We sell starter gadgets online, mostly as gifts, and want a camera quadcopter with folding arms for first-time pilots. Today's returns are mostly parcels damaged in the post, broken propellers and dead batteries.

1. Volume is 100,000 a year. This is a cheap product, and cost decides close calls.
2. Over the turning propellers it measures at most 350 mm either way. Folded, with propellers fitted, it goes into 190 x 155 x 60 mm.
3. It weighs 160 g ready to fly.
4. It runs on 3.7 V and about 20 W, hovers for about 8 minutes on a charge, and still climbs when the battery is down to 3.5 V.
5. It survives a hard landing on one foot, 25 N upward.
6. A child can open and fold each arm without tools, with no more than 8 N at the rotor. Arms stay open in flight and stay folded in the post without ties.
7. It sends a 720p picture to a phone. The view can be set by hand from level to 25° down.
8. It works with our present 2.4 GHz handset.
9. The customer changes the battery without tools and cannot connect it the wrong way round. It charges from the USB Micro-B lead we already pack, at no more than 0.5 A.
10. A jammed propeller must not burn anything out. Switching off stops all rotors.
11. The customer can replace a propeller with one small screwdriver.
12. It takes the propeller guards we sell separately. Each has a tongue 18 mm wide and 3.7 mm high that enters from outside, under the rotor; how it latches can still be cut to suit. Without guards the openings must look finished.
13. Use is indoors and outdoors in dry, calm weather.
14. The maker is a toy moulder with a hand assembly line. Its tools may have one side slide at most, and nothing may need adjusting after assembly.

**Design reasoning**

**Lift from one small cell**

At 160 g each of four rotors carries 40 g; I size for 43 g, or 0.42 N, because small aircraft grow. The cheap motor at 3.7 V is the brushed coreless can of 8.5 x 20 mm. Brushless motors would need four three-phase drives, which this price won't carry.

The first choice is direct drive or a gear. Direct drive suits a propeller of about 60 mm. The ideal hover power, T√(T/2ρA), is then 3.3 W a rotor. With 135 mm it is 1.5 W. A small plastic propeller wastes about half, so the large one needs 3 W at the shaft and the small one nearly 7 W, which would about halve the flight. I take 135 mm.

At 5,600 rpm, 3 W is 5 mN·m. The motor is good for 0.84 mN·m continuously, so with a mesh efficiency of 0.9 the ratio must be at least 6.6. Eleven teeth into 77 give 7, at module 0.3 and 13.2 mm centres. In hover the motor gives 0.8 mN·m at 39,000 rpm and 1.65 A. That is close to its rating, and it loses a little over 1 W. With 5 % in hand on an estimated propeller, the can's temperature has to be measured in hover. Holes in the gear and the pod let the rotor's wash down past the can and out round the foot.

Each motor takes (39,000/18,000 V + 1.65 A x 0.36 Ω) x 1.65 A = 4.6 W. Four of them, the radio, the camera and the shared losses make about 20 W, or 5.5 A. A 900 mAh cell used to 80 % lasts 0.72/5.5 h = 7.9 minutes.

The main gear is acetal and the pinion nylon. The gear sits on a 2 mm hardened stainless shaft in two oil-impregnated bronze bushes, 7.2 mm apart between centres. Ball bearings would cost more and the loads don't ask for them. Lift passes through a washer and an E-clip under the lower bush.

**Arms that fold past each other**

The rotors stand at x ±85.5 and y ±87.7 mm, so neighbouring discs clear by 36 mm. If the arms hinged at the body's wall they would be about 67 mm long. Two of them folded towards each other need about 135 mm, and their pivots would be only about 100 mm apart. So I put fixed stubs on the body, with pivots at x ±60.5 and y ±48.5 mm, and the swinging arm shrinks to 46.5 mm. The price is folded width.

The blades are the harder part. If front and rear arms fold by the same angle, both rotors of a side lie on one line 30 mm apart, and each blade runs into the other's hub. I stow the front arms at 136° and the rear at 114°. The hubs then lie 17.5 mm apart across the body and the blades pass side by side. I estimate 3.5 mm between them, to be tried on first mouldings.

A foot is 33.3 mm from its pivot, so 25 N makes 0.83 N·m. The arm's two bores are 7.3 mm apart in height and take 114 N each. On a bare 1.7 mm screw, with 1.0 mm of full bore, that is 67 MPa, more than ABS stands. On a moulded 6.2 mm journal it is 18 MPa. So the lower shell carries a 12 mm drum and the journal, and a screwed-on stub cap holds the journal's top with a peg. The screw clamps the cap on the journal, not on the arm, so nobody has to adjust the hinge. The arm keeps 0.2 mm of play between the cheeks.

The rotor's reaction pushes each arm towards folding, with up to 7.8 mN·m. A friction hinge would loosen with wear. Instead a sprung acetal plunger in the arm bears on a 36° flank of a greased cam round the journal. With 13 N of spring, 13 x tan 36° x 5.75 mm gives 54 N·mm before friction, about seven times the reaction. A notch for the stowed arm does the same in the box.

**Power through a hinge, and a battery for beginners**

The motor's two leads leave the can's base, climb a duct, and are gripped in slots along the arm. They bend only inside the hub, then go down through the drum into a trough below the arm's sweep and on to a keyed plug at the flight board.

The pack slides in from the tail under the board, onto a two-pole blade connector rated at 12 A; the worst draw is 10.3 A. Its lower edges are bevelled to pass two keys in the bay, so an inverted pack stops 3 mm inside the mouth. A thumb latch holds it. The charger sits in the pack and draws 0.4 A, so spare packs charge outside the aircraft.

A switch for 10 A would be large. Mine feeds only the electronics, 0.3 A. With it off, pull-downs shut all four motor transistors. A blocked motor would draw 9 A, so the controller reads a shunt for each, holds the current to 2.5 A and stops all four after 0.3 s.

The bought camera sits in a two-part barrel on trunnions. Two O-rings rub on the shell's cheeks and hold the tilt, from 0 to 30°.

**Making and mending**

At this volume every plastic piece is injection moulded. Shells, caps, arms, covers and battery case are ABS with walls of mostly 1.0 to 1.2 mm. Features open upward or downward, so only two tools need a slide: the lower shell for its lamp holes and the battery tray for the USB window. Propellers are polypropylene, which bends in a knock where ABS would crack. Arms, covers and propellers come in two hands, one for each diagonal, and each hand is its own moulding.

Each arm is built on the bench: bushes, motor, gear and shaft, washer and clip, plunger, spring, then the cover with two screws. The lower shell takes lamps, switch, Wi-Fi module and camera, then the arms and their caps, then the board and plugs. The upper shell closes it with six screws from below. Propellers go on next and the pack last.

A propeller comes off with its push-on cap and one screw. Two screws open an arm while it is fitted, but the motor's leads run on to the board, so changing a motor means taking off the upper shell and the stub cap. That is bench work.

**What the brief gets**

- Tooling: met, with one slide at most per tool, and the mouldings set hinges and gear centres without adjusting. Volume: not shown. Cost: not costed. Cavities, assembly time and piece prices have to be worked out before release.
- Flying size: met, 306 x 310 mm against 350. Folded: met, about 171 x 139 x 51 mm against 190 x 155 x 60, once the blades are turned by hand to lie along the body.
- Mass: missed. I estimate 172 g, to be weighed. Thinner walls would come out of the hinges and feet. Lift and flight time are already worked out for 4 x 43 = 172 g; before release either the buyer accepts that weight or 12 g must come out. That is 14 % of the 88 g of ABS, and which walls can give it without weakening the hinges and feet has to be worked out.
- About 20 W and 8 minutes: met on paper, to be flown. At 3.5 V I expect 53 g a rotor against 43 g, so it climbs, but slowly.
- Landing: to be tested. I estimate 0.26 mm of give per newton, so 6.5 mm at 25 N.
- Folding force: I expect 3 to 5.4 N at the rotor, to be tested. Holding open: met on paper. Staying folded in the post: to be drop-tested.
- Picture: the bought camera gives 720p; whether the Wi-Fi module passes that on to a phone in full is to be tested. Tilt: met, 30° against 25°. Handset: pairing to be tested.
- Battery change, polarity and charging current: met, at 0.4 A against 0.5 A. The cell's own circuit guards it against deep discharge. A charge takes at least 0.9/0.4 = 2¼ hours.
- Jam protection: to be tested. Off switch: met.
- Propeller change: met.
- Guards: the opening is 18.8 x 3.8 mm for a tongue of 18 x 3.7 mm, with a snap-in blank. The 0.1 mm left in height must cover the tolerances of tongue, arm and cover, which are still to be added up.
- Dry, calm use: not yet met, indoors or out, because the gears lie open and will pick up hair and grass. They need a shield that still lets the cooling air in, which isn't in the model yet.

One more weak spot: an arm forced beyond its open stop bears on a shoulder only 8 mm from the pivot. I expect it to yield from about 15 N at the rotor. A finger on the stub, beside the arm, would bear farther out. But at 2.4 mm thick and the stub's full 11.9 mm high, the same 15 N x 46.5 mm puts 61 MPa on its root, more than ABS stands. A stronger stop, and a hub to match it, have to be worked out. The model still has this weak shoulder, and the 12 g have not yet been taken out of it.

design.py (build123d, millimetres) builds the pieces and their assembly, and ends with product, the parts list, where each made piece names the folder of its shop programs. Its other words: bodies: what moves as one, the first standing still; joins: how the copies of a body hold; joints: a tree, each at 0 in the pose drawn; after: joints that move first; holds_by: the pair that keeps a setting, or hand, or load; stops: copies that meet at the end of a range; couples: gears, screws, belts and cables; followers: pushed along until they touch; springs: their two ends; cables: drawn only; order: each copy with the way it comes from, and how far; show: about six seconds of the product at work; comes_out: pulls right out; limbs: a latch, tab or flap that bends as part of its piece; yearly: how many are made in a year; spec: the ratings, loads, sizes and flows of such a product; drives: what moves each axis; tools: tool points with their payload; balances: it walks, flies, swims or balances. Part 1 of 3:

FILE: design.py
"""Folding camera quadcopter with four geared brushed rotors. x points to the nose, y to the left."""
import math
from functools import cache

from build123d import *


WALL, THIN, DRAFT, RIB_DRAFT = 1.2, 1.0, 1.0, 0.5
GAP, CRUSH = 0.1, 0.09  # between mouldings
PILOT, SCREW_HOLE, HEAD_HOLE, BOSS = 1.4, 2.0, 3.7, 4.0  # for 1.7 mm tapping screws

# ---- Axes
PIVOT_X, PIVOT_Y, SPLAY, ARM_LENGTH = 60.5, 48.5, 57.5, 46.5
FOLD = 135.7  # the pod against the waist
STOWED = {"front": FOLD, "rear": 114}  # the detents for carrying are staggered, so that the blades of a side lie beside each other and clear of the roof
CORNERS = {"front left": (1, 1), "rear right": (-1, -1), "front right": (1, -1), "rear left": (-1, 1)}
BLADE_HEADING = {"front left": -43, "rear right": -14.5, "front right": 22.5, "rear left": 40.5}

# ---- Body
NOSE_X, TAIL_X, TAIL_HALF, WAIST_HALF, SEAM_Z = 88.5, -56, 13.9, 24, 28
BELLY_Z = 15
FLOOR_Z = BELLY_Z + WALL
HEAD_PLAN = [(NOSE_X, 16.5), (71, 28.8), (29.5, 30.7), (20, WAIST_HALF), (-36.7, WAIST_HALF)]
PLAN = [*HEAD_PLAN, (-47.5, TAIL_HALF), (TAIL_X, TAIL_HALF)]
HULL_PLAN = [*HEAD_PLAN, (-53, 8.7)]
TAIL_STEPS, TAIL_BLEND, PANEL_BLEND = [(-58, 36), (-46.5, 39.4)], 12, 2.5
BACK_LINE = [(-41.5, 42.9), (-30, 44.5), (-15, 45.6), (5, 46.1), (36, 46), (62, 44.1), (92, 39.8)]
# Shoulder facets: x, height beside the spine, fall for each mm outward
SHOULDER_Y = 14.5
SHOULDERS = [(-58, 33, 0.52), (-44, 39.6, 0.52), (-30, 43.3, 0.53), (-16, 44.7, 0.51), (-2, 45.4, 0.49), (12, 46, 0.49),
             (26, 46.3, 0.48), (40, 46.2, 0.48), (54, 45.4, 0.5), (68, 44.1, 0.51), (82, 42.3, 0.52), (96, 40.1, 0.52)]
STYLE_LINE, STYLE_WIDTH, STYLE_DEPTH = [(36.4, 15), (18.5, 25)], 0.7, 0.6
# How far each facet of the hull stands in at each height: nose, corner, head, step, waist, haunch, tail
BROW_Z = 41
HULL = {BELLY_Z: (9, 10.5, 8.5, 5, 10.4, 1, 1), 22: (4.1, 3.8, 0.6, 0.6, 1.9, 0.3, 0.3), 23.6: (3.2, 2.9, 0.1, 0.1, 0.1, 0.1, 0.1),
        SEAM_Z: (2.2, 1.9, 0, 0, 0, 0, 0), BROW_Z: (-0.14, -0.44, -0.3, -0.3, -0.3, -0.3, -0.3)}
SHELL_SCREWS, POST_Z, POST = [(x, s * y) for x, y in ((-16, 19.3), (25, 20.5), (63, 15)) for s in (1, -1)], 31.5, 5.9
GUIDE_RIBS = [(-6, WAIST_HALF), (8, WAIST_HALF)]
SOCKET_POST, SOCKET_DEPTH = 6.2, 1.5  # posts that take the boss above them as a dowel
# Webs that lead the stubs' roots into the body, across the head and on to the battery bay's walls; and a strut between the rear caps
POST_WEBS = [((40, 0), (40, 16.3)), ((39.9, 16), (44.5, 23.4)), ((-44.5, 23.4), (-39.5, 13.3))]
WALL_WEBS, STRUT_X = [((58.8, 28.3), (62.2, 17.5)), ((-33.3, 23.3), (-26, 15.5))], -47.5
LAMP_Y, LAMP_Z, LAMP_D, BULKHEAD_X, BULKHEAD_Z = 21, 32, 3, 75.5, 35

# ---- Stubs, along the arm from its pivot; +y is the side that the arm folds to
STUB_R, STUB_FLARE, STUB_Z, CHEEK_Z, CAP_Z, CAP_TOP, CAP_EDGE = 9.2, 2.4, 20.7, 23.9, 32.6, 35.5, 1.1
WINDOW_END, CAP_END, CAP_RAMP, CAP_ROOT_Z, STUB_END = -23.5, -37, -29.5, 33.8, -48
JOURNAL, DRUM, THRUST_PAD, JOURNAL_TOP, PEG_Z, CAP_SCREW_X, CAP_POST_Z = 6.2, 12, 8.6, 33, 30.9, -27, 28
PIVOT_SEAT_Z, CAP_GUSSET_X = 34.1, -10
# Detent: a sprung acetal plunger in the arm rides on a greased cam round the journal. Open, it stands on a flank and presses the arm
# on its stop with 0.05 N m; it draws the arm home from 20 degrees, and 0.14 to 0.25 N m (3 to 5 N at the rotor) folds it
CAM_R, CAM_TOP, FLANK_ANGLE, CREST_R, LEAD_BAY, BUTTRESS = 5.85, 29.7, 36, 1, 165, (250, 330)
PLUNGER_X, PLUNGER_R, PLUNGER_HALF, PLUNGER_SHOULDER, PLUNGER_END, PLUNGER_TRAVEL = 5.75, 2, 3.2, 7.7, 15.5, (-0.3, 2.5)
SPRING_X, SPRING_D, SPRING_WIRE, SPRING_COILS, SPRING_FITTED, SPRING_FREE = 8.9, 4.2, 0.6, 10, 11, 15.5  # 13 N seated, 19 N on the cam's crest
# The motor's two leads are pressed into slots; they bend only inside the hub, which they enter and leave at these angles
LEAD_D, LEAD_SLOT, LEAD_IN, LEAD_OUT, LEAD_Y, LEAD_TROUGH = 0.8, 1.6, 42, 192, 5.2, 19

# ---- Arms
ARM_Z, SPLIT_Z, ARM_TOP, RIM_Z = CHEEK_Z + 2 * GAP, 25.3, CAP_Z, 34.8
HUB_R, BEAM_EDGE, RIM_EDGE = 7.6, 1.1, 0.4
BEAM_WALL, BRACE_T, COVER_X = 1.9, 1.1, 9.4  # the cover begins beyond the stub's cheek, so that it comes off a fitted arm
ARM_BORE, HUB_BORE = JOURNAL + 0.2, DRUM + 0.2
BEAM = [(0, -8.8), (36, -7.7), (36, 7.7), (-2, 8.8), (-2, 0), (0, 0)]
POD_R, POD_DRAFT, POD_HEEL, POD_HEEL_HALF, COLLAR_R, COLLAR_BORE = 13.9, 1.5, 32, 7.5, 6.1, 4
GEAR_ROOM_R, DECK_Z, MOTOR_Z = 12.1, 31.2, 30
VENT_R, VENT_WIDTH, VENT_FROM, VENT_TO = 7.7, 1.2, 10, 38
INLET_X, INLET_Y, INLET_D, OUTLET_R, OUTLET_ANGLE, FOOT_D = 43, 7.5, 3.5, 3.25, 32, 5  # the motor's cooling air
# Bowl under the pod: z, centre, radius, half width at the heel
BOWL = [(SPLIT_Z, ARM_LENGTH, POD_R, POD_HEEL_HALF), (21.5, 45.3, 13.2, 7.4), (17.5, 42.9, 11.7, 7.2), (13.5, 40.1, 9.8, 7), (9.5, 37.4, 7.8, 6.7), (2, 34, 4.4, 4.2)]
WELL = [(1, 5), (8, 5.4), (SPLIT_Z, 5.75)]  # z, radius
DUCT_X, DUCT_HALF, DUCT_Z, SLIT_HALF, SLIT_TOP = 26.8, 2.1, 6, 0.7, 11
BLANK_HALF, BLANK_TOP, NAIL_GAP = 9, 29, 0.7
BLANK_BARB = 0.5
ARM_SCREWS, ARM_SEAT_Z, DOWEL_Z, LUG_ANGLE = [(22.3, 0), (54.3, 0)], 23.7, 24.7, 72
TUBE, TUBE_Z, SLEEVE = 7.2, 21.6, 10.9

# ---- Rotor drives
MODULE, PINION_TEETH, GEAR_TEETH, SHIFT, BACKLASH = 0.3, 11, 77, 0.35, 0.08
MOTOR_X = ARM_LENGTH - MODULE * (PINION_TEETH + GEAR_TEETH) / 2
MOTOR_D, MOTOR_LENGTH, MOTOR_SHAFT, MOTOR_TIP = 8.5, 20, 1, 35.6  # 8520 coreless can
PINION_Z, PINION_WIDTH = 31.6, 3.4
GEAR_Z, GEAR_WIDTH, GEAR_WEB, GEAR_RIM_R, GEAR_HOLES, GEAR_HOLE, GEAR_HOLE_R = 32.1, 2, 1.1, 9.8, 6, 3.3, 6.2
GEAR_HUB, GEAR_FLATS, HUB_Z, FLATS_Z, HUB_TOP = 4.4, 3.3, 31.7, 38.5, 44
SHAFT_D, SHAFT_Z, SHAFT_LENGTH, CLIP_Z, CLIP_GROOVE, CLIP_SLOT, CLIP_T = 2, 19.6, 18, 20.5, 1.5, 0.45, 0.4  # groove for a DIN 6799 clip
SHAFT_EDGE = 0.2
BUSH_D, BUSH_BORE, BUSH_LENGTH, BUSH_PROUD, SEAT_FLATS = 5, SHAFT_D + 0.03, 3, 0.2, 8  # ISO 2795 bush
WASHER = (2.2, 5, 0.3)  # ISO 7089
PROP_R, BLADE_Z, BLADE_LAND, BLADE_CAMBER, TIP_R = 67.5, 44, 0.6, 0.04, 3.8
# Blade: radius, width in plan, pitch angle, thickness
BLADE = [(2, 8, 22, 2), (8, 11.2, 20.5, 1.9), (15, 15.2, 18, 1.7), (23, 17.4, 16, 1.5), (33, 16.6, 15, 1.35), (45, 14.6, 14, 1.2), (57, 12.6, 13, 1.1), (68, 10.8, 12, 1)]
STEM, STEM_Z, PROP_HEAD, PROP_HEAD_Z, PROP_TOP = 6.6, 34.3, 9.4, 42, 46.3
SPIGOT, SPIGOT_TOP, BEAD, BEAD_Z, PROP_SEAT_Z, PROP_PILOT = 6.8, 47.8, 0.03, 47.2, 45.3, 1.1
NAIL_HALF, NAIL_DEPTH = 1.3, 0.7  # notches under the cap
DOME_R, DOME_Z = 4.6, 46.7

# ---- Camera
EYE_X, EYE_Z, EYE_R, EYE_HALF, TILT = 79.8, 26, 6.5, 7.5, 30
EYE_BAY, TRUNNION, SPOUT_X, SPOUT_HALF, VISOR_X, VISOR_Z = 8.3, 4, -9, 1.8, 85.2, 29.8
SENSOR, SENSOR_T, LENS_D, LENS_X = 8, 3, 5.5, 6.2
WIFI_X, WIFI_SIZE, WIFI_HOLES, MOUNT_Z = 54, (24, 20, 0.8), [(9.5, 7.5), (-9.5, -7.5)], 21.3

# ---- Battery, switch and flight board
PACK_REAR, PACK_FRONT, PACK_HALF, PACK_Z, LID_Z, LID_TOP = -61, 20, 12.3, FLOOR_Z, 28.3, 29.4
BAY_HALF, BAY_TOP, CELL_X, CELL = 12.5, LID_TOP + 0.2, -46, (55, 22, 10)  # the case leaves the cell 1.1 mm for its tape and for swelling
LEDGES, LEDGE_LENGTH, LEDGE_Y = (-37, -16, 4), 8, 11  # over the pack's edges, all along the bay
PACK_LEAD, MOUTH_LEAD, KEY_EDGE, KEY_X = 0.8, 0.6, 1.6, -53  # the pack's bevelled lower edges pass two keys in the bay only the right way up
PULL_LIP, FINGER_HALF, FINGER_X = 2.6, 8, -47.5  # a lip under the pack, and the belly's notch before it
LATCH_ROOT, LATCH_HALF, LATCH_T, LATCH_BARB, LATCH_PLAY, LATCH_PAD, LATCH_SWING = -43, 8.5, 1.5, 0.9, 0.45, 1.2, 5.4  # about 5 N frees the pack
CONTACT_Y, CONTACT_Z, CONTACT_PLAY, SOCKET_X, SOCKET_HALF, SOCKET_Z = 1.8, 22, 0.4, 12.9, 3.4, 18.4
CONNECTOR_X, CONNECTOR_BACK, CONNECTOR_HALF, SUPPLY_X, ANCHOR = 21.4, 28, 4.5, 26.4, (22.8, 2.6)  # its two pins and two anchor posts
CHARGER_REAR, CHARGER_FRONT, CHARGER_HALF, CHARGER_Z, CHARGER_T = PACK_REAR + 1.35, CELL_X - 1.35, 11, 18.4, 0.8
CHARGE_LEADS = [(-49.2, y) for y in (-2.6, -5.4, -8.2)]  # cell plus, minus and thermistor
USB, USB_LIP = (5, 7.5, 2.5), 0.65  # USB Micro-B receptacle, whose mouth overhangs the board's edge
SWITCH_X, SWITCH_EARS, SWITCH_TRAVEL, OVERTRAVEL, KNOB, NUB = 35, 7.5, 3, 0.3, 3, (4, 2.6)  # SS12F15 slide switch
BOARD_REAR, BOARD_FRONT, BOARD_HALF, BOARD_Z, BOARD_T, BOARD_CORNER = -32, 32, 17, 33, 1, 2
BOARD_SCREWS = [(x, s * 14.6) for x in (-25, 15) for s in (1, -1)]
MOTOR_SOCKET_Y, MOTOR_PITCH, SIGNAL_PITCH = 8, 2.5, 1.25  # JST XH and Molex PicoBlade
SIGNAL_X, SIGNAL_Y = 9.5, {"right lamp": -9.5, "switch": -3.8, "wifi": 3, "left lamp": 9.8}
AERIAL = (-17.5, -14)


# ---- Sketch and feature helpers
def slope(angle):
    return math.tan(math.radians(angle))


def polar(r, angle):
    return r * math.cos(math.radians(angle)), r * math.sin(math.radians(angle))


def both_sides(half):
    """A closed outline from its left half."""
    return [*half, *[(x, -y) for x, y in reversed(half)]]


def rect(x0, x1, y0, y1):
    (x0, x1), (y0, y1) = sorted((x0, x1)), sorted((y0, y1))
    return [(x0, y0), (x1, y0), (x1, y1), (x0, y1)]


def inset(points, by):
    """An anticlockwise outline with its edges moved in; by: one size, or one for the edge that ends at each point."""
    by = by if isinstance(by, (list, tuple)) else [by] * len(points)
    lines = []
    for (ax, ay), (bx, b_y), d in zip([points[-1], *points], points, by):
        length = math.hypot(bx - ax, b_y - ay)
        nx, ny = (ay - b_y) / length, (bx - ax) / length
        lines.append((nx, ny, nx * ax + ny * ay + d))
    return [((c * e - b * f) / (a * e - b * d), (a * f - c * d) / (a * e - b * d)) for (a, b, c), (d, e, f) in zip(lines, [*lines[1:], lines[0]])]


def stack(levels):
    """A solid with flat facets through outlines at several heights: (z, points)."""
    rings = [[Vector(x, y, z) for x, y in points] for z, points in sorted(levels)]
    sides = [[a[k - 1], a[k], b[k], b[k - 1]] for a, b in zip(rings, rings[1:]) for k in range(len(a))]
    return Solid(Shell([Face(Wire.make_polygon(ring)) for ring in (rings[0][::-1], *sides, rings[-1])])).clean()


def prism(points, z0, z1, draft=DRAFT):
    """The outline at z0, drawn to z1 and narrowing by the draft."""
    return stack([(z0, points), (z1, inset(points, abs(z1 - z0) * slope(draft)))])


def pin(x, y, z0, z1, d, draft=RIB_DRAFT):
    """A round boss or core pin, d across at z0 and narrowing towards z1."""
    base, length = Plane((x, y, z0), x_dir=(1, 0, 0), z_dir=(0, 0, z1 - z0)), abs(z1 - z0)
    return Solid.make_cone(d / 2, d / 2 - length * slope(draft), length, base) if draft else Solid.make_cylinder(d / 2, length, base)


def block(x0, x1, y0, y1, z0, z1):
    return prism(rect(x0, x1, y0, y1), z0, z1, 0)


def rod(start, way, length, d):
    return Solid.make_cylinder(d / 2, length, Plane(start, z_dir=way))


def mouth(x, y, z, way, d, size=0.3):
    """The lead-in of a hole that opens at z towards way (1 up, -1 down)."""
    return pin(x, y, z + 0.1 * way, z - (size + 0.1) * way, d + 2 * size + 0.2, 45)


def drawn(face, z0, z1, draft=DRAFT):
    """A convex face at z0, drawn to z1 and narrowing by the draft."""
    face = Pos(0, 0, z0) * face
    return Solid.extrude_taper(face if face.normal_at().Z * (z1 - z0) > 0 else -face, (0, 0, z1 - z0), draft)


def turned(points):
    """A solid of revolution about z from (radius, z) points."""
    with BuildPart() as part:
        with BuildSketch(Plane.XZ):
            Polygon(*points, align=None)
        revolve(axis=Axis.Z)
    return part.part


def across(points, half):
    """An outline of (x, z) points, drawn out to both sides."""
    with BuildPart() as part:
        with BuildSketch(Plane.XZ):
            Polygon(*points, align=None)
        extrude(amount=half, both=True)
    return part.part


def heading(corner):
    sx, sy = CORNERS[corner]
    return math.degrees(math.atan2(sy * math.sin(math.radians(SPLAY)), sx * math.cos(math.radians(SPLAY))))


def hand(corner):
    """1 where the arm folds anticlockwise and its rotor turns clockwise, -1 for the other hand."""
    return CORNERS[corner][0] * CORNERS[corner][1]


def arm_place(corner):
    sx, sy = CORNERS[corner]
    return Pos(sx * PIVOT_X, sy * PIVOT_Y) * Rot(0, 0, heading(corner))


def on_arm(corner, x, y, z):
    """A point given along an arm, in the aircraft's frame."""
    return list((arm_place(corner) * Pos(x, y * hand(corner), z)).position)


def stowed(corner):
    return STOWED[corner.split()[0]]


def at_stub(corner, shape):
    """A stub's feature at its corner, in the right hand."""
    return arm_place(corner) * (shape if hand(corner) > 0 else shape.mirror(Plane.XZ))


def at_stubs(shape):
    return [at_stub(c, shape) for c in CORNERS]


# ---- Outer forms of the body
@cache
def roof_form(wall=0.0, open_nose=False, wide=False):
    """The upper body, or with a wall the room inside it; wide: the roof runs on past the walls."""
    low, reach = SEAM_Z - (1 if wall else 0), 36
    edges = [-1.5 if wide else wall] * len(PLAN) * 2
    if open_nose:
        edges[0] = edges[1] = edges[-1] = -2
    with BuildPart() as form:
        for x, z, fall in SHOULDERS:
            z -= 1.1 * wall
            eave = z - fall * (reach - SHOULDER_Y)
            with BuildSketch(Plane.YZ.offset(x)):
                Polygon((-reach, BELLY_Z), (reach, BELLY_Z), (reach, eave), (0, z + fall * SHOULDER_Y), (-reach, eave), align=None)
        loft()
        add(prism(inset(rect(TAIL_X - 1, 30, -TAIL_HALF, TAIL_HALF), wall - (SEAM_Z - low) * slope(DRAFT)), low, 55))
        with BuildSketch(Plane.XZ) as side:
            with BuildLine():
                steps, back = ([(x + 0.35 * wall, z - wall) for x, z in line] for line in (TAIL_STEPS, BACK_LINE))
                Spline(*back)
                Polyline(back[-1], (back[-1][0], 20), (steps[0][0], 20), *steps, back[0])
            make_face()
            fillet(side.vertices().sort_by_distance((steps[1][0], steps[1][1], 0))[0], TAIL_BLEND + wall)
        extrude(amount=40, both=True, mode=Mode.INTERSECT)
        add(prism(inset(both_sides(PLAN), [e - (SEAM_Z - low) * slope(DRAFT) for e in edges]), low, 50), mode=Mode.INTERSECT)
        if open_nose:  # rounds the upper corners of the lamps' panels
            eaves = [e for e in form.edges() if PLAN[2][0] + 5 < e.center().X < PLAN[1][0] - 5 and abs(e.center().Y) > WAIST_HALF and e.center().Z > SEAM_Z]
            fillet(eaves, PANEL_BLEND - wall + WALL)
    return form.part


def hull_ring(z, wall=0.0):
    """The hull's outline at a height, or with a wall that of the room inside it."""
    rows, facets = sorted(HULL.items()), []
    for k in range(len(HULL_PLAN) + 1):
        lines = [(a[k], za, (b[k] - a[k]) / (zb - za)) for (za, a), (zb, b) in zip(rows, rows[1:]) if za - wall <= z <= zb + wall]
        facets.append(max(start + rate * (z - za) + wall * math.hypot(1, rate) for start, za, rate in lines))
    return inset(both_sides(HULL_PLAN), facets + facets[-2:0:-1])


def hull_form(top, wall=0.0):
    return stack([(z, hull_ring(z, wall)) for z in (BELLY_Z + wall, *list(HULL)[1:]) if z <= top])


def keel_form(top):
    """The tail, which holds the rear of the battery."""
    return prism(inset(rect(TAIL_X, -40, -TAIL_HALF, TAIL_HALF), (SEAM_Z - top) * slope(DRAFT)), top, BELLY_Z)


def stub_outline(grow=0.0, end=STUB_END):
    r = STUB_R + grow
    x, y = polar(r, 90 - STUB_FLARE)
    root = y + (x - end) * slope(STUB_FLARE)
    with BuildSketch() as outline:
        with BuildLine():
            ThreePointArc((x, -y), (r, 0), (x, y))
            Polyline((x, y), (end, root), (end, -root), (x, -y))
        make_face()
    return outline.sketch.face()


def stub_forms(top=CAP_Z):
    """The four trays that carry the arms, up to the battery bay's walls."""
    tray, bay = drawn(stub_outline((top - CAP_Z) * slope(DRAFT)), top, STUB_Z), block(-70, 70, -13.2, 13.2, 0, 60)
    return [s - bay for s in at_stubs(tray)]


def stub_windows(top=CAP_Z + 1):
    """The forks' mouths, and the windows that the arms fold into."""
    return at_stubs(prism([(0, -12), (12, -12), (12, 12), (WINDOW_END, 12), (WINDOW_END, 6), (0, 0)], CHEEK_Z, top, -RIB_DRAFT))


@cache
def cap_form(grow=0.0):
    """The upper cheek of a stub; grown, it is the notch for it in the upper shell."""
    end, knee, low = CAP_END - 2 if grow else CAP_END, CAP_TOP - CAP_EDGE + grow, SEAM_Z - 1 if grow else CAP_Z
    with BuildPart() as form:
        add(drawn(stub_outline(grow + (CAP_Z - low) * slope(DRAFT), end), low, knee))
        extrude(form.faces().sort_by(Axis.Z)[-1], amount=CAP_EDGE, taper=45)
        with BuildSketch(Plane.XZ):
            with Locations((0, grow)):
                Polygon((STUB_END, CAP_ROOT_Z), (CAP_END + 1, CAP_ROOT_Z), (CAP_RAMP, CAP_TOP), (CAP_RAMP, CAP_TOP + 1), (STUB_END, CAP_TOP + 1), align=None)
        extrude(amount=15, both=True, mode=Mode.SUBTRACT)
    return form.part


def style_strip(width):
    """A band along the seam that crosses the roof behind the head."""
    (x0, y0), (x1, y1) = STYLE_LINE
    wide, mitre = width * math.hypot(x1 - x0, y1 - y0) / (y1 - y0), 0.29 * width
    return both_sides([(x0 + width / 2, y0 + mitre), (x1 + wide / 2, y1), (x1 - wide / 2, y1), (x0 - width / 2, y0 - mitre)])


def style_groove():
    return prism(style_strip(STYLE_WIDTH), 39.5, 50, -DRAFT) - (Pos(0, 0, -STYLE_DEPTH) * roof_form(0, wide=True))


def upper_features():
    """Bosses and ribs under the roof."""
    top = 47
    spout_x = EYE_X + SPOUT_X * math.cos(math.radians(TILT)) + SPOUT_HALF * math.sin(math.radians(TILT))
    spout_z = EYE_Z - SPOUT_X * math.sin(math.radians(TILT)) + SPOUT_HALF * math.cos(math.radians(TILT))
    ribs = [(rect(VISOR_X, VISOR_X + THIN, -EYE_BAY + 0.3, EYE_BAY - 0.3), VISOR_Z), (rect(spout_x - 0.7, spout_x + 0.3, -3, 3), spout_z)]
    for s in (1, -1):
        ribs.append((rect(EYE_X - 1.8, EYE_X + 1.8, s * (EYE_BAY + 0.2), s * (EYE_BAY + 0.2 + THIN)), EYE_Z + TRUNNION / 2 + GAP))
    return [pin(x, y, POST_Z, top, BOSS, -RIB_DRAFT) for x, y in SHELL_SCREWS] + [prism(outline, z, top, -RIB_DRAFT) for outline, z in ribs]


# ---- Body mouldings
@cache
def make_upper_shell():
    with BuildPart() as shell:
        add(roof_form())
        add(roof_form(WALL, True), mode=Mode.SUBTRACT)
        for feature in upper_features():
            add(feature & (Pos(0, 0, -WALL / 2) * roof_form()))
        add((prism(style_strip(STYLE_WIDTH + 2), 36, 50, 0) & (Pos(0, 0, -0.9) * roof_form(0.2))) - (Pos(0, 0, -WALL - STYLE_DEPTH) * roof_form(0, wide=True)))  # backs the seam
        # The brow and the ends of the side walls lean with the nose
        lean = [(z, inset(both_sides(HULL_PLAN), [*HULL[z][:2], *[-8] * 9, HULL[z][1]])) for z in (SEAM_Z, BROW_Z)]
        add(block(60, 95, -40, 40, SEAM_Z, BROW_Z) - stack(lean), mode=Mode.SUBTRACT)
        add(at_stubs(cap_form(0.15)), mode=Mode.SUBTRACT)
        # The strut on which the rear caps butt, and two ribs that hold the pack down beside its latch
        room, end = Pos(0, 0, -WALL / 2) * roof_form(WALL / 2), CAP_END - 0.15
        caps = at_stubs(across([(end - 0.5, CAP_Z - 0.6), (end, CAP_Z), (CAP_END, 47), (0, 47), (0, CAP_Z - 0.6)], 12))
        add((prism(rect(STRUT_X, STRUT_X + WALL, -WAIST_HALF, WAIST_HALF), CAP_Z - 0.5, 47, -RIB_DRAFT) & room) - caps)
        add([prism(rect(TAIL_X + 0.6, STRUT_X + THIN, s * (LATCH_HALF + 1.2), s * (LATCH_HALF + 1.2 + THIN)), BAY_TOP, 47, -RIB_DRAFT) & room for s in (1, -1)])
        add(prism(rect(TAIL_X - 2, TAIL_X + 3, -BAY_HALF, BAY_HALF), SEAM_Z - 1, BAY_TOP), mode=Mode.SUBTRACT)
        add(across([(TAIL_X - 1, BAY_TOP), (TAIL_X + MOUTH_LEAD, BAY_TOP), (TAIL_X - 1, BAY_TOP + MOUTH_LEAD + 1)], BAY_HALF - 0.1), mode=Mode.SUBTRACT)
        add(style_groove(), mode=Mode.SUBTRACT)
        for x, y in SHELL_SCREWS:
            add([pin(x, y, POST_Z, POST_Z + 9.6, PILOT), mouth(x, y, POST_Z, -1, PILOT)], mode=Mode.SUBTRACT)
    return shell.part


def mounts():
    """Screw places of the switch and the Wi-Fi module."""
    return [*[(SWITCH_X, s * SWITCH_EARS) for s in (1, -1)], *[(WIFI_X + x, y) for x, y in WIFI_HOLES]]


def journal_hollow(notch):
    """The room under a fold's drum and in the lobes of its cam."""
    r, ceiling = DRUM / 2 - WALL, SPLIT_Z - WALL
    with BuildPart() as hollow:
        add(pin(0, 0, ceiling, STUB_Z - 1, 2 * r, -DRAFT))
        add(prism(rect(-2, DRUM, -DRUM, DRUM), ceiling, STUB_Z - 1, -DRAFT), mode=Mode.INTERSECT)
        with BuildSketch(Plane.XY.offset(ceiling)):
            for start, end in ((45, notch - 45), (BUTTRESS[0] + 28, BUTTRESS[1] - 28)):
                with BuildLine(mode=Mode.PRIVATE) as lobe:
                    CenterArc((0, 0), r - 1, start, end - start)
                SlotArc(lobe.edge(), 1.6)
        extrude(amount=CAM_TOP - WALL - ceiling, dir=(0, 0, 1), taper=DRAFT)
    return hollow.part


def ledge_windows():
    """Openings in the belly under the bay's ledges, which also air the pack."""
    def ring(x, s, z):
        lean, shut = (BAY_TOP - z) * slope(RIB_DRAFT), (BAY_TOP - z) * slope(3)
        return z, rect(x - shut, x + LEDGE_LENGTH + shut, s * (LEDGE_Y - shut), s * (BAY_HALF + 0.12 + lean))

    return [stack([ring(x, s, z) for z in (BELLY_Z - 1, BAY_TOP)]) for x in LEDGES for s in (1, -1)]


def lower_recesses():
    """What is sunk into the lower shell from below: screw wells, the hollows of the board's bosses and the journals, the bay's windows and the switch slot."""
    wells = [*[pin(x, y, POST_Z - WALL, BELLY_Z - 1, HEAD_HOLE, -RIB_DRAFT) for x, y in SHELL_SCREWS], *at_stubs(pin(CAP_SCREW_X, 0, CAP_POST_Z - WALL, BELLY_Z - 1, HEAD_HOLE, -RIB_DRAFT))]
    slot = prism(rect(SWITCH_X - NUB[0] / 2 - 0.15, SWITCH_X + NUB[0] / 2 + 0.15, *[s * ((NUB[1] + SWITCH_TRAVEL) / 2 + OVERTRAVEL) for s in (1, -1)]), FLOOR_Z, BELLY_Z - 1, -DRAFT)
    wells += [pin(x, y, BOARD_Z - 8.2, BELLY_Z - 1, 1.8, -RIB_DRAFT) for x, y in BOARD_SCREWS]
    return [*wells, *[at_stub(c, journal_hollow(stowed(c))) for c in CORNERS], *ledge_windows(), slot]


def finger_notch():
    """Bares the pack's underside before its lip."""
    with BuildSketch() as outline:
        with Locations((TAIL_X, 0)):
            RectangleRounded(2 * (FINGER_X - TAIL_X), 2 * FINGER_HALF, 5)
    return drawn(outline.sketch.face(), BELLY_Z - 1, FLOOR_Z + 1, -3)


def lamp_holes():
    return [rod((BULKHEAD_X - 0.3, s * LAMP_Y, LAMP_Z), (1, 0, 0), 20, LAMP_D + 0.1) for s in (1, -1)]


def cam_form(notch):
    """The detent's cam: a notch for the open arm and one for the stowed, a bay for the leads, and a buttress. At a stop a notch has one flank only."""
    apex = PLUNGER_X - PLUNGER_R / math.cos(math.radians(FLANK_ANGLE))
    dy, dx = polar(2 * CAM_R, FLANK_ANGLE)
    with BuildPart() as cam:
        with BuildSketch(Plane.XY.offset(SPLIT_Z)) as outline:
            Circle(CAM_R)
            with Locations(Rot(0, 0, 0), Rot(0, 0, notch)):
                Polygon((apex, 0), (apex + dx, -dy), (apex + dx, dy), align=None, mode=Mode.SUBTRACT)
            for start, end in ((LEAD_BAY if notch < FOLD else FOLD, BUTTRESS[0]), (BUTTRESS[1], 360)):
                Polygon(polar(2.6, start), *[polar(2 * CAM_R, a) for a in (start, (start + end) / 2, end)], polar(2.6, end), align=None, mode=Mode.SUBTRACT)
            fillet(outline.vertices().filter_by(lambda v: math.hypot(v.X, v.Y) > CAM_R - 0.01), CREST_R)
        extrude(amount=CAM_TOP - SPLIT_Z)
        draft(cam.faces().sort_by(Axis.Z)[1:-1], Plane.XY.offset(SPLIT_Z), RIB_DRAFT)
    return cam.part


@cache
def journal(notch):
    """A fold's pivot: the drum for the arm's lower bore, the cam, the journal for its upper bore, and the trough for the leads."""
    floor, pad = STUB_Z + WALL, STUB_R - WALL + GAP
    with BuildPart() as boss:
        add(turned([(0, floor - 0.5), (pad + 0.05, floor - 0.5), (pad, CHEEK_Z), (DRUM / 2 + 0.01, CHEEK_Z), (DRUM / 2, SPLIT_Z - GAP), (DRUM / 2 - GAP, SPLIT_Z),
                    (JOURNAL / 2 + 0.07, SPLIT_Z), (JOURNAL / 2, JOURNAL_TOP - 0.4), (JOURNAL / 2 - 0.3, JOURNAL_TOP), (0, JOURNAL_TOP)]))
        add(cam_form(notch))
        with Locations(Rot(0, 0, LEAD_OUT)):
            add(prism(rect(DRUM / 2, LEAD_TROUGH, -LEAD_SLOT / 2 - THIN, LEAD_SLOT / 2 + THIN), CHEEK_Z - 0.3, floor - 0.5, -DRAFT))
            add(prism(rect(JOURNAL / 2 + 0.3, LEAD_TROUGH + 1, -LEAD_SLOT / 2 + 0.03, LEAD_SLOT / 2 - 0.03), floor, SPLIT_Z + 0.5, -DRAFT), mode=Mode.SUBTRACT)
        add([pin(0, 0, PEG_Z - 0.2, JOURNAL_TOP, BOSS + 0.05, -RIB_DRAFT), pin(0, 0, PEG_Z, SPLIT_Z + GAP, PILOT), mouth(0, 0, PEG_Z - 0.2, 1, PILOT)], mode=Mode.SUBTRACT)
    return boss.part


def boss_socket(x, y, z):
    """The socket in which a boss stands on its post at z."""
    return pin(x, y, z, z + SOCKET_DEPTH + 0.1, BOSS + GAP, -RIB_DRAFT) + mouth(x, y, z + SOCKET_DEPTH, 1, BOSS + GAP)


@cache
def make_lower_shell():
    root, dowels = BELLY_Z + WALL / 2, SHELL_SCREWS[2:4]
    solid_hull = hull_form(BROW_Z, WALL / 2)
    with BuildPart() as shell:
        add([hull_form(SEAM_Z), keel_form(SEAM_Z), *stub_forms()])
        add((hull_form(BROW_Z) & block(65, 95, -40, 40, SEAM_Z, BROW_Z)) & roof_form(WALL + GAP, True))
        add(hull_form(BROW_Z, WALL), mode=Mode.SUBTRACT)
        # Stubs: a trough for the leads, a window for the folding arm, the open stop, the journal and the cap's post
        add(at_stubs(drawn(stub_outline(-WALL, STUB_END + 2), CAP_Z + 1, STUB_Z + WALL)), mode=Mode.SUBTRACT)
        add(at_stubs(prism([(-2.5, -8.5), (0, -8.5), (0, -HUB_R - 0.22), (-2.5, -HUB_R - 0.22)], CAP_Z, STUB_Z + 0.5, -RIB_DRAFT)))
        add(stub_windows(), mode=Mode.SUBTRACT)
        add([at_stub(c, journal(stowed(c))) for c in CORNERS])
        add(at_stubs(pin(CAP_SCREW_X, 0, CAP_POST_Z + SOCKET_DEPTH, STUB_Z + 0.5, SOCKET_POST, -RIB_DRAFT)))
        add(at_stubs(web((CAP_SCREW_X + 1, 2), (WINDOW_END - 1.2, STUB_R + 0.3), CAP_POST_Z + SOCKET_DEPTH - 0.2, STUB_Z + 0.5)))
        # Battery bay with its end stops and the flight board's bosses
        inside = [prism(rect(TAIL_X + 4, PACK_FRONT + WALL, -BAY_HALF - 1.25, BAY_HALF + 1.25), SEAM_Z, root, -RIB_DRAFT)]
        inside += [pin(x, y, BOARD_Z, root, BOSS, -RIB_DRAFT) for x, y in BOARD_SCREWS]
        inside += [pin(x, y, POST_Z + SOCKET_DEPTH, root, SOCKET_POST, -RIB_DRAFT) if (x, y) in dowels else pin(x, y, POST_Z, root, POST, -RIB_DRAFT) for x, y in SHELL_SCREWS]
        inside += [pin(x, y, CAP_POST_Z + SOCKET_DEPTH, root, SOCKET_POST, -RIB_DRAFT) for x, y, _ in (on_arm(c, CAP_SCREW_X, 0, 0) for c in ("front left", "front right"))]
        # Lamp bulkheads, camera cheeks and the rest for the camera's spout
        for s in (1, -1):
            inside.append(prism(rect(BULKHEAD_X, BULKHEAD_X + WALL, s * (EYE_BAY + 0.5), s * 28), BULKHEAD_Z, root, -RIB_DRAFT))
            inside.append(prism(rect(BULKHEAD_X + 0.5, NOSE_X, s * (EYE_BAY - 0.3), s * (EYE_BAY + WALL)), EYE_Z + 5, root, -RIB_DRAFT))
        inside.append(prism(rect(EYE_X + SPOUT_X, EYE_X + SPOUT_X + THIN, -3, 3), EYE_Z - SPOUT_HALF, root, -RIB_DRAFT))
        add([feature & solid_hull for feature in inside])
        frame = solid_hull.fuse(*[Pos(0, 0, WALL / 2) * stub for stub in stub_forms()])
        for lines, top in ((POST_WEBS, CAP_POST_Z + SOCKET_DEPTH - 0.2), (WALL_WEBS, SEAM_Z - GAP)):
            add([web((xa, s * ya), (xb, s * yb), top, root) & frame for (xa, ya), (xb, yb) in lines for s in (1, -1)])
        add(prism(rect(TAIL_X + 4, -35, -BAY_HALF - 1.25, BAY_HALF + 1.25), SEAM_Z, root, RIB_DRAFT))
        add(prism(rect(TAIL_X - 2, PACK_FRONT, -BAY_HALF, BAY_HALF), FLOOR_Z, CAP_Z + 1, -RIB_DRAFT), mode=Mode.SUBTRACT)
        # The bay's ledges, the keys in its corners, and the lead-in and finger notch at its mouth
        for s in (1, -1):
            for x in LEDGES:
                add(prism(rect(x, x + LEDGE_LENGTH, s * LEDGE_Y, s * (BAY_HALF + 1.25)), BAY_TOP, BAY_TOP + WALL))
                add(prism(rect(x, x + LEDGE_LENGTH, s * (BAY_HALF + 0.12), s * (BAY_HALF + 1.25)), BAY_TOP, SEAM_Z, 0))
            add(stack([(z, rect(KEY_X + lean, KEY_X + 4 - lean, s * y, s * (BAY_HALF + 0.5))) for z, y, lean in ((FLOOR_Z - 0.2, BAY_HALF - KEY_EDGE, 0), (FLOOR_Z + KEY_EDGE, BAY_HALF + 0.2, 0.1))]))
        add(across([(TAIL_X, FLOOR_Z - MOUTH_LEAD), (TAIL_X + 2, FLOOR_Z), (TAIL_X, FLOOR_Z)], BAY_HALF), mode=Mode.SUBTRACT)
        add(finger_notch(), mode=Mode.SUBTRACT)
        # The bay connector stands in a pocket: the end wall takes the pull, two ribs the push, and two more centre it
        add(prism(rect(PACK_FRONT - 1, PACK_FRONT + 3, -CONTACT_Y - 1.2, CONTACT_Y + 1.2), FLOOR_Z, CAP_Z, -RIB_DRAFT), mode=Mode.SUBTRACT)
        for s in (1, -1):
            add(prism(rect(CONNECTOR_BACK + 0.15, CONNECTOR_BACK + 3.2, s * 2.5, s * (2.5 + THIN)), CONTACT_Z + 1, root, -RIB_DRAFT))
            add(prism(rect(PACK_FRONT + 0.6, CONNECTOR_X + 3, s * (CONNECTOR_HALF + 0.15), s * (CONNECTOR_HALF + 0.15 + THIN)), CONTACT_Z + 1, root, -RIB_DRAFT))
        add([pin(x, y, MOUNT_Z, root, BOSS, -RIB_DRAFT) for x, y in mounts()])
        add([pin(WIFI_X + x, -y, MOUNT_Z, root, 2, -DRAFT) for x, y in WIFI_HOLES])
        # Ribs that locate the upper shell's walls
        for x, y in GUIDE_RIBS:
            for s in (1, -1):
                add(prism(rect(x, x + THIN, s * (y - WALL - 2.2), s * (y - WALL - 0.15)), SEAM_Z + 1.5, root, -RIB_DRAFT) & solid_hull)
                add(prism(rect(x, x + THIN, s * (y - WALL - 1), s * (y - 0.8)), SEAM_Z, root, -RIB_DRAFT) & solid_hull)
        # The camera's opening and the slots for its trunnions
        add(prism(rect(EYE_X - 1.3, NOSE_X + 2, -EYE_BAY + 0.1, EYE_BAY - 0.1), BELLY_Z - 1, BROW_Z + 1, -RIB_DRAFT), mode=Mode.SUBTRACT)
        add(prism(rect(BULKHEAD_X - 1, EYE_X, -EYE_BAY + 0.08, EYE_BAY - 0.08), FLOOR_Z, BROW_Z + 1, -RIB_DRAFT), mode=Mode.SUBTRACT)
        with BuildSketch(Plane.XZ):
            with BuildLine():
                r = TRUNNION / 2 + GAP
                ThreePointArc((EYE_X - r, EYE_Z), (EYE_X, EYE_Z - r), (EYE_X + r, EYE_Z))
                Polyline((EYE_X + r, EYE_Z), (EYE_X + r + 0.4, EYE_Z + 6), (EYE_X - r - 0.4, EYE_Z + 6), (EYE_X - r, EYE_Z))
            make_face()
        extrude(amount=EYE_BAY + 2, both=True, mode=Mode.SUBTRACT)
        add(lower_recesses() + lamp_holes(), mode=Mode.SUBTRACT)
        add([*[boss_socket(x, y, POST_Z) for x, y in dowels], *at_stubs(boss_socket(CAP_SCREW_X, 0, CAP_POST_Z))], mode=Mode.SUBTRACT)
        add([pin(x, y, POST_Z + 1, POST_Z - 2, SCREW_HOLE, 0) for x, y in SHELL_SCREWS], mode=Mode.SUBTRACT)
        add(at_stubs(pin(CAP_SCREW_X, 0, CAP_POST_Z + 1, CAP_POST_Z - 2, SCREW_HOLE, 0)), mode=Mode.SUBTRACT)
        for (x, y), z, depth in [*[(p, BOARD_Z, 7) for p in BOARD_SCREWS], *[(p, MOUNT_Z, MOUNT_Z - FLOOR_Z + 0.1) for p in mounts()]]:
            add(pin(x, y, z, z - depth, PILOT) + mouth(x, y, z, 1, PILOT), mode=Mode.SUBTRACT)
    return shell.part


@cache
def make_stub_cap():
    under = CAP_TOP - WALL
    with BuildPart() as cap:
        add(cap_form())
        add(drawn(stub_outline(-WALL - GAP, CAP_RAMP - 0.5), CAP_Z, under), mode=Mode.SUBTRACT)
        add(pin(0, 0, CAP_Z, under + 0.5, THRUST_PAD, -DRAFT))
        add(pin(CAP_SCREW_X, 0, CAP_POST_Z, under + 0.5, BOSS, -RIB_DRAFT))
        # A rib from the pad to the boss, deepened where the folded arm leaves room, and one across to the rim
        add([prism(rect(CAP_SCREW_X, -3, -THIN / 2, THIN / 2), CAP_Z + 0.2, under + 0.5, -DRAFT), web((CAP_SCREW_X, -STUB_R - 0.3), (CAP_SCREW_X, STUB_R + 0.3), CAP_Z + 0.2, under + 0.5)])
        add(stack([(z, rect(CAP_SCREW_X, x, -t / 2, t / 2)) for z, x, t in ((CAP_POST_Z + SOCKET_DEPTH + 0.3, CAP_SCREW_X + 4, THIN), (under + 0.5, CAP_GUSSET_X, THIN + 0.1))]))
        # The cap seats on the journal's end, and its peg in the journal carries the fork's load
        add(pin(0, 0, CAP_Z, JOURNAL_TOP, JOURNAL + 0.3, 0), mode=Mode.SUBTRACT)
        add(turned([(0, PEG_Z), (BOSS / 2 - 0.3, PEG_Z), (BOSS / 2 - 0.02, PEG_Z + 0.3), (BOSS / 2, JOURNAL_TOP), (0, JOURNAL_TOP)]))
        add([pin(0, 0, PIVOT_SEAT_Z, CAP_TOP, HEAD_HOLE, -DRAFT), pin(0, 0, PEG_Z, CAP_TOP, SCREW_HOLE, 0)], mode=Mode.SUBTRACT)
        add([pin(CAP_SCREW_X, 0, CAP_POST_Z, under - 0.2, PILOT), mouth(CAP_SCREW_X, 0, CAP_POST_Z, -1, PILOT)], mode=Mode.SUBTRACT)
    return cap.part


# ---- Arms
def pod_outline(centre, r, half, heel=POD_HEEL):
    """A round pod that narrows to a flat heel at the motor."""
    touch = math.degrees(math.atan2(half, heel - centre) - math.acos(r / math.hypot(centre - heel, half)))
    x, y = polar(r, touch)
    with BuildSketch() as outline:
        with BuildLine():
            ThreePointArc((centre + x, -y), (centre + r, 0), (centre + x, y))
            Polyline((centre + x, y), (heel, half), (heel, -half), (centre + x, -y))
        make_face()
    return outline.sketch.face()


def beam_form(wall=0.0):
    side = BEAM_WALL if wall else 0
    outline, top = inset(BEAM, [wall, side, wall, side, wall, wall]), ARM_TOP - wall
    knee = top - (0.4 if wall else BEAM_EDGE)
    lean = (knee - SPLIT_Z) * slope(DRAFT)
    edge = [lean, lean + top - knee, lean, lean + top - knee, lean, lean]
    return stack([(SPLIT_Z, outline), (knee, inset(outline, lean)), (top, inset(outline, [e + 0.02 for e in edge]))])


def beam_floor(x0, x1):
    return prism(BEAM, SPLIT_Z, ARM_Z) & prism(rect(x0, x1, -POD_R, POD_R), SPLIT_Z, ARM_Z)


def bush_seat(z, way):
    """Opens at z; its flats crush on the bush."""
    corner = (BUSH_D - CRUSH) / 2 / math.cos(math.pi / SEAT_FLATS)
    flats = [polar(corner, 360 * (k + 0.5) / SEAT_FLATS) for k in range(SEAT_FLATS)]
    return Pos(ARM_LENGTH, 0) * (prism(flats, z, z - way * (BUSH_LENGTH - BUSH_PROUD), 0) + mouth(0, 0, z, way, BUSH_D - 0.2, 0.4))


@cache
def arm_form():
    """The outside of an arm, with the open room for the gears."""
    rim, knee = 2 * (POD_R - (ARM_TOP - SPLIT_Z) * slope(POD_DRAFT)), RIM_Z - RIM_EDGE
    with BuildPart() as form:
        add([beam_form(), pin(0, 0, SPLIT_Z, ARM_TOP, 2 * HUB_R, RIB_DRAFT), drawn(pod_outline(*BOWL[0][1:]), SPLIT_Z, ARM_TOP, POD_DRAFT)])
        add([beam_floor(-HUB_R, COVER_X), pin(0, 0, SPLIT_Z, ARM_Z, 2 * HUB_R, DRAFT)])
        for x, d, draft in ((ARM_LENGTH, rim, POD_DRAFT), (MOTOR_X, 2 * COLLAR_R, 3)):
            add([pin(x, 0, ARM_TOP, knee, d, draft), pin(x, 0, knee, RIM_Z, d - 2 * (knee - ARM_TOP) * slope(draft), 45)])
        add([pin(ARM_LENGTH, 0, DECK_Z, RIM_Z, 2 * GEAR_ROOM_R, -DRAFT), pin(MOTOR_X, 0, DECK_Z, RIM_Z, 2 * COLLAR_BORE, -DRAFT)], mode=Mode.SUBTRACT)
        seat = HUB_Z - GAP - BUSH_PROUD
        add(pin(ARM_LENGTH, 0, seat, DECK_Z, TUBE, -DRAFT))
        add(bush_seat(seat, 1), mode=Mode.SUBTRACT)
    return form.part


def web(a, b, z0, z1):
    """A drafted rib from a to b."""
    u, v = polar(BRACE_T / 2, math.degrees(math.atan2(b[1] - a[1], b[0] - a[0])) + 90)
    return prism([(a[0] - u, a[1] - v), (b[0] - u, b[1] - v), (b[0] + u, b[1] + v), (a[0] + u, a[1] + v)], z0, z1, -RIB_DRAFT)


def plunger_room():
    """The detent's guide, with a stop at each end of the plunger's travel and the spring's seat."""
    neck, body, spring = PLUNGER_R + 0.13, PLUNGER_HALF + 0.13, SPRING_D / 2 + 0.2
    front, back = (x + travel + s * 0.03 for x, travel, s in zip((PLUNGER_SHOULDER, PLUNGER_END), PLUNGER_TRAVEL, (-1, 1)))
    outline = both_sides([(SPRING_X + SPRING_FITTED + 0.05, spring), (back, spring), (back, body), (front, body), (front, neck), (JOURNAL / 2, neck)])
    return prism(outline, ARM_Z, CAM_TOP + GAP, RIB_DRAFT)

@cache
def make_arm_a():
    ceiling, seat, guide = ARM_TOP - WALL, SPRING_X + SPRING_FITTED, PLUNGER_HALF + GAP + THIN
    with BuildPart() as arm:
        add(arm_form())
        add([beam_form(WALL) & prism(rect(seat + BRACE_T, MOTOR_X - COLLAR_BORE - WALL + 0.06, -10, 10), SPLIT_Z, ARM_TOP, RIB_DRAFT), beam_form(WALL) & block(seat + 3, 40, -10, 10, 0, MOTOR_Z)], mode=Mode.SUBTRACT)
        add(drawn(pod_outline(ARM_LENGTH, POD_R - WALL - GAP, POD_HEEL_HALF - WALL - 0.3), SPLIT_Z, MOTOR_Z), mode=Mode.SUBTRACT)
        # The hub with both bores of the fold, the detent's guide, and a channel on each side of it
        add([pin(0, 0, ARM_Z, ceiling, HUB_BORE + 0.01), mouth(0, 0, ARM_Z, -1, HUB_BORE, 0.2), plunger_room()], mode=Mode.SUBTRACT)
        for s, x0, x1 in ((1, 5.6, seat), (-1, 6, 12.4), (-1, 13.5, seat)):
            add(prism(rect(x0, x1, s * guide, s * (LEAD_Y + 1.2)), ARM_Z, ceiling, RIB_DRAFT), mode=Mode.SUBTRACT)
        add([prism(rect(PLUNGER_SHOULDER, seat - 2.2, s * THIN / 2, s * (PLUNGER_HALF - 0.6)), CAM_TOP, ceiling) for s in (1, -1)], mode=Mode.SUBTRACT)
        # Slots that grip the leads, in the hub's wall and in the spring's bulkhead
        add(Rot(0, 0, LEAD_IN) * prism(rect(CAM_R - 1, HUB_R + 1.2, -LEAD_SLOT / 2 - 0.03, LEAD_SLOT / 2 + 0.03), ARM_Z, ceiling, RIB_DRAFT), mode=Mode.SUBTRACT)
        add(prism(rect(seat - 1, seat + 2, LEAD_Y - LEAD_SLOT / 2 - 0.03, LEAD_Y + LEAD_SLOT / 2 + 0.03), ARM_Z, ceiling, RIB_DRAFT), mode=Mode.SUBTRACT)
        # Motor sleeve with four gripping ribs, bush tube and the ribs that keep it upright
        add([pin(MOTOR_X, 0, SPLIT_Z + GAP, MOTOR_Z, SLEEVE, -RIB_DRAFT), pin(MOTOR_X, 0, MOTOR_Z, ceiling + 0.3, SLEEVE + 0.08, 0) & block(20, MOTOR_X - COLLAR_BORE - 0.5, -6, 6, 0, 40)])
        add([prism(rect(MOTOR_X - 3, MOTOR_X, s * 3.5, s * 6.6), SPLIT_Z + GAP, MOTOR_Z + 0.3, -RIB_DRAFT) for s in (1, -1)])
        add([pin(ARM_LENGTH, 0, TUBE_Z, MOTOR_Z, TUBE, -DRAFT), prism(rect(MOTOR_X, ARM_LENGTH, -THIN / 2, THIN / 2), SPLIT_Z + 0.5, MOTOR_Z, -DRAFT)])
        add(web((ARM_LENGTH, 1 - POD_R), (ARM_LENGTH, POD_R - 1), SPLIT_Z + 0.5, MOTOR_Z))
        bosses = list(zip(ARM_SCREWS, (DOWEL_Z, SPLIT_Z), (ceiling, MOTOR_Z)))
        add([pin(x, y, z0, z1, BOSS, -RIB_DRAFT) for (x, y), z0, z1 in bosses])
        add(pin(MOTOR_X, 0, SPLIT_Z, MOTOR_Z, MOTOR_D + 0.4), mode=Mode.SUBTRACT)
        with Locations((MOTOR_X, 0)), PolarLocations(0, 4, 45):
            add(prism(rect(MOTOR_D / 2 - 0.3, MOTOR_D / 2 + 0.5, -0.7, 0.7), SPLIT_Z + GAP, MOTOR_Z, -DRAFT))
        add([pin(MOTOR_X, 0, SPLIT_Z, MOTOR_Z, MOTOR_D - CRUSH, 0), mouth(MOTOR_X, 0, SPLIT_Z + GAP, -1, MOTOR_D - CRUSH), pin(MOTOR_X, 0, MOTOR_Z, DECK_Z, MODULE * (PINION_TEETH + 5), DRAFT)], mode=Mode.SUBTRACT)
        add(prism(rect(DUCT_X, MOTOR_X, -LEAD_SLOT / 2 - 0.03, LEAD_SLOT / 2 + 0.03), SPLIT_Z, MOTOR_Z - 1.5), mode=Mode.SUBTRACT)
        add([bush_seat(TUBE_Z, -1), bush_seat(HUB_Z - GAP - BUSH_PROUD, 1), pin(ARM_LENGTH, 0, TUBE_Z, MOTOR_Z, 3.8)], mode=Mode.SUBTRACT)
        add([pin(0, 0, ceiling, ARM_TOP, ARM_BORE, 0), mouth(0, 0, ceiling, -1, ARM_BORE, 0.2)], mode=Mode.SUBTRACT)
        for (x, y), z0, z1 in bosses:
            add([pin(x, y, z0, z1, PILOT), mouth(x, y, z0, -1, PILOT)], mode=Mode.SUBTRACT)
        add([pin(INLET_X, s * INLET_Y, MOTOR_Z, DECK_Z, INLET_D, DRAFT) for s in (1, -1)], mode=Mode.SUBTRACT)  # lets the rotor's wash in
        # The motor's two vents, and the socket for a propeller guard with a gap for a nail at one end
        with BuildSketch(Plane.XY.offset(ARM_TOP)):
            for s in (1, -1):
                with BuildLine(mode=Mode.PRIVATE) as vent:
                    CenterArc((MOTOR_X, 0), VENT_R, 180 + s * VENT_FROM, s * (VENT_TO - VENT_FROM))
                SlotArc(vent.edge(), VENT_WIDTH)
        extrude(amount=WALL, dir=(0, 0, -1), mode=Mode.SUBTRACT)
        add(prism(rect(ARM_LENGTH, ARM_LENGTH + 20, -BLANK_HALF - GAP, BLANK_HALF + NAIL_GAP), SPLIT_Z, BLANK_TOP + GAP) - pin(ARM_LENGTH, 0, SPLIT_Z - 1, MOTOR_Z, 2 * (POD_R - 2), 0), mode=Mode.SUBTRACT)
    return arm.part


@cache
def make_arm_b():
    with BuildPart() as arm:
        add(mirror_of(make_arm_a()))
    return arm.part


def mirror_of(shape):
    return shape.mirror(Plane.XZ)


def bowl_form(wall=0.0):
    rows = BOWL[:-1] if wall else BOWL
    with BuildPart() as form:
        for k, (z, centre, r, half) in enumerate(rows):
            steep = wall * (0.1, 0.35, 0.5, 0.55, 0.55, 0.55)[k]
            add(Pos(0, 0, z) * pod_outline(centre - steep * 0.8, r - wall - steep * 0.4, half - wall, POD_HEEL + wall + (SPLIT_Z - z) * slope(DRAFT)))
        loft()
    return form.part


@cache
def cover_form():
    """The outside of an arm's cover: the floor of the beam, the bowl, and the motor well that is also the foot."""
    with BuildPart() as form:
        add(beam_floor(COVER_X + 2 * GAP, ARM_LENGTH))
        add(bowl_form())
        (z0, r0), *rest = WELL
        add(Pos(MOTOR_X, 0) * turned([(0, z0), (r0 - 0.7, z0), (r0, z0 + 0.7), *[(r, z) for z, r in rest], (0, SPLIT_Z)]))
        add(prism(rect(DUCT_X, MOTOR_X, -DUCT_HALF - 0.15, DUCT_HALF + 0.15), SPLIT_Z, DUCT_Z, RIB_DRAFT))
        add(pin(*ARM_SCREWS[0], ARM_Z + 0.5, ARM_SEAT_Z - 1.5, POST + 0.4, 8))
    return form.part


def cover_recesses():
    """The air slit at the duct's foot; and wells for the heads of the cover's screws."""
    slit = prism(rect(DUCT_X - 1, DUCT_X + THIN + 0.3, -SLIT_HALF, SLIT_HALF), SLIT_TOP, DUCT_Z - 1, -DRAFT)
    return [slit, *[pin(x, y, ARM_SEAT_Z, 10, HEAD_HOLE, -RIB_DRAFT) for x, y in ARM_SCREWS]]


@cache
def make_arm_cover_a():
    ledge = MOTOR_Z - MOTOR_LENGTH - GAP
    with BuildPart() as cover:
        add(cover_form())
        add([bowl_form(WALL), pin(BOWL[-2][1] - 0.8, 0, BOWL[-2][0], BOWL[-1][0] + 1.8, 11.4, 34)], mode=Mode.SUBTRACT)
        add(Pos(MOTOR_X, 0) * turned([(0, WELL[0][0] + WALL), *[(r - THIN, z + (WALL if k == 0 else 0)) for k, (z, r) in enumerate(WELL)], (0, SPLIT_Z)]), mode=Mode.SUBTRACT)
        add(prism(rect(DUCT_X + THIN + 0.15, MOTOR_X, -DUCT_HALF + 1.15, DUCT_HALF - 1.15), DUCT_Z + THIN, SPLIT_Z, -RIB_DRAFT), mode=Mode.SUBTRACT)
        # Ledges under the motor, the pod screw's post, and a finger that keeps the leads up above the cam
        add([prism(rect(MOTOR_X - WALL / 2, MOTOR_X + WALL / 2, s * 2.4, s * 5), ledge, WELL[0][0] + 0.8, -RIB_DRAFT) & pin(MOTOR_X, 0, ledge + 1, WELL[0][0], 10.2, 5.5) for s in (1, -1)])
        add(pin(*ARM_SCREWS[1], SPLIT_Z, 12, POST, -RIB_DRAFT) & (Pos(0, 0, 0.7) * bowl_form()))
        add(prism(rect(COVER_X + 0.8, COVER_X + 0.8 + WALL, LEAD_Y - 0.7, LEAD_Y + 1), SPLIT_Z, ARM_TOP - WALL - LEAD_D - 0.2))
        # A socket for the beam's boss and two lugs inside the pod's wall locate the cover on the arm
        add([pin(*ARM_SCREWS[0], DOWEL_Z, SPLIT_Z, BOSS + GAP, -DRAFT), mouth(*ARM_SCREWS[0], SPLIT_Z, 1, BOSS + GAP, 0.2)], mode=Mode.SUBTRACT)
        lug = POD_R - WALL - 2 * GAP
        for s in (1, -1):
            place, outline = Pos(ARM_LENGTH, 0) * Rot(0, 0, s * LUG_ANGLE), rect(lug - 1.6, lug, -WALL / 2, WALL / 2)
            add(place * stack([(SPLIT_Z, outline), (SPLIT_Z + 0.9, inset(outline, 0.02)), (SPLIT_Z + 1.3, inset(outline, [0.03, 0.03, 0.4, 0.03]))]))
            add((place * prism(rect(lug - 1.6, lug + 0.6, -WALL / 2, WALL / 2), SPLIT_Z, BOWL[2][0], -RIB_DRAFT)) & (Pos(0, 0, 0.7) * bowl_form()))
        # The air that has run down the motor's can leaves by four slots round the foot
        with BuildSketch(Plane.XY.offset(WELL[0][0])):
            with BuildLine() as outlet:
                CenterArc((0, 0), OUTLET_R, 45 - OUTLET_ANGLE / 2, OUTLET_ANGLE)
            with Locations((MOTOR_X, 0)), PolarLocations(0, 4):
                SlotArc(outlet.edge(), VENT_WIDTH)
        extrude(amount=WALL, mode=Mode.SUBTRACT)
        add(cover_recesses(), mode=Mode.SUBTRACT)
        add([pin(x, y, ARM_SEAT_Z, SPLIT_Z, SCREW_HOLE, 0) for x, y in ARM_SCREWS], mode=Mode.SUBTRACT)
    return cover.part


@cache
def make_arm_cover_b():
    with BuildPart() as cover:
        add(mirror_of(make_arm_cover_a()))
    return cover.part


@cache
def make_guard_blank():
    """Closes the socket of a propeller guard. It pushes in from outside, and its two prongs snap round the pod's screw boss."""
    x, root, inner = ARM_SCREWS[1][0], ARM_LENGTH + POD_R - 1.1, BOSS / 2 + 0.05
    crest = x - math.sqrt(inner ** 2 - (BOSS / 2 - BLANK_BARB) ** 2) - 0.05
    with BuildPart() as blank:
        add(pin(ARM_LENGTH, 0, SPLIT_Z, BLANK_TOP, 2 * POD_R, POD_DRAFT))
        add(pin(ARM_LENGTH, 0, SPLIT_Z, BLANK_TOP, 2 * (POD_R - WALL), -RIB_DRAFT), mode=Mode.SUBTRACT)
        add(prism(rect(ARM_LENGTH, ARM_LENGTH + 20, -BLANK_HALF, BLANK_HALF), SPLIT_Z, BLANK_TOP), mode=Mode.INTERSECT)
        # The prongs, and the rib that stops on the boss
        prong = prism([(root, inner + BRACE_T), (crest - 1.5, inner + BRACE_T), (crest - 1.5, inner + GAP), (crest - 0.4, BOSS / 2 - BLANK_BARB), (crest, BOSS / 2 - BLANK_BARB),
                       (crest + 0.6, inner), (root, inner)], SPLIT_Z, BLANK_TOP, RIB_DRAFT)
        add([prong, mirror_of(prong), prism(rect(x + inner, root + 0.3, -0.55, 0.55), SPLIT_Z, BLANK_TOP, RIB_DRAFT)])
    return blank.part


@cache
def make_detent_plunger():
    """A round nose, two shoulders that keep it in the arm, and two legs beside the spring."""
    bottom, lead = SPLIT_Z + GAP, 0.5
    with BuildPart() as plunger:
        add(Pos(PLUNGER_X, 0) * turned([(0, bottom), (PLUNGER_R - lead, bottom), (PLUNGER_R, bottom + lead), (PLUNGER_R + 0.035, CAM_TOP), (0, CAM_TOP)]))
        add(prism(rect(PLUNGER_X, SPRING_X - 0.5, -PLUNGER_R - 0.035, PLUNGER_R + 0.035), CAM_TOP, bottom, RIB_DRAFT))
        add(prism(rect(PLUNGER_SHOULDER, PLUNGER_END, -PLUNGER_HALF, PLUNGER_HALF), CAM_TOP, bottom, RIB_DRAFT))
        add(prism(rect(SPRING_X, PLUNGER_END + 1, -SPRING_D / 2 - GAP, SPRING_D / 2 + GAP), CAM_TOP, bottom, -RIB_DRAFT), mode=Mode.SUBTRACT)
        add(pin(PLUNGER_X + 0.6, 0, CAM_TOP, bottom + WALL, 1.6, DRAFT), mode=Mode.SUBTRACT)
    return plunger.part


@cache
def make_detent_spring():
    """A coil spring, as fitted."""
    with BuildPart() as spring:
        with BuildSketch():
            Circle(SPRING_D / 2)
            Circle(SPRING_D / 2 - SPRING_WIRE, mode=Mode.SUBTRACT)
        extrude(amount=SPRING_FITTED)
    return spring.part
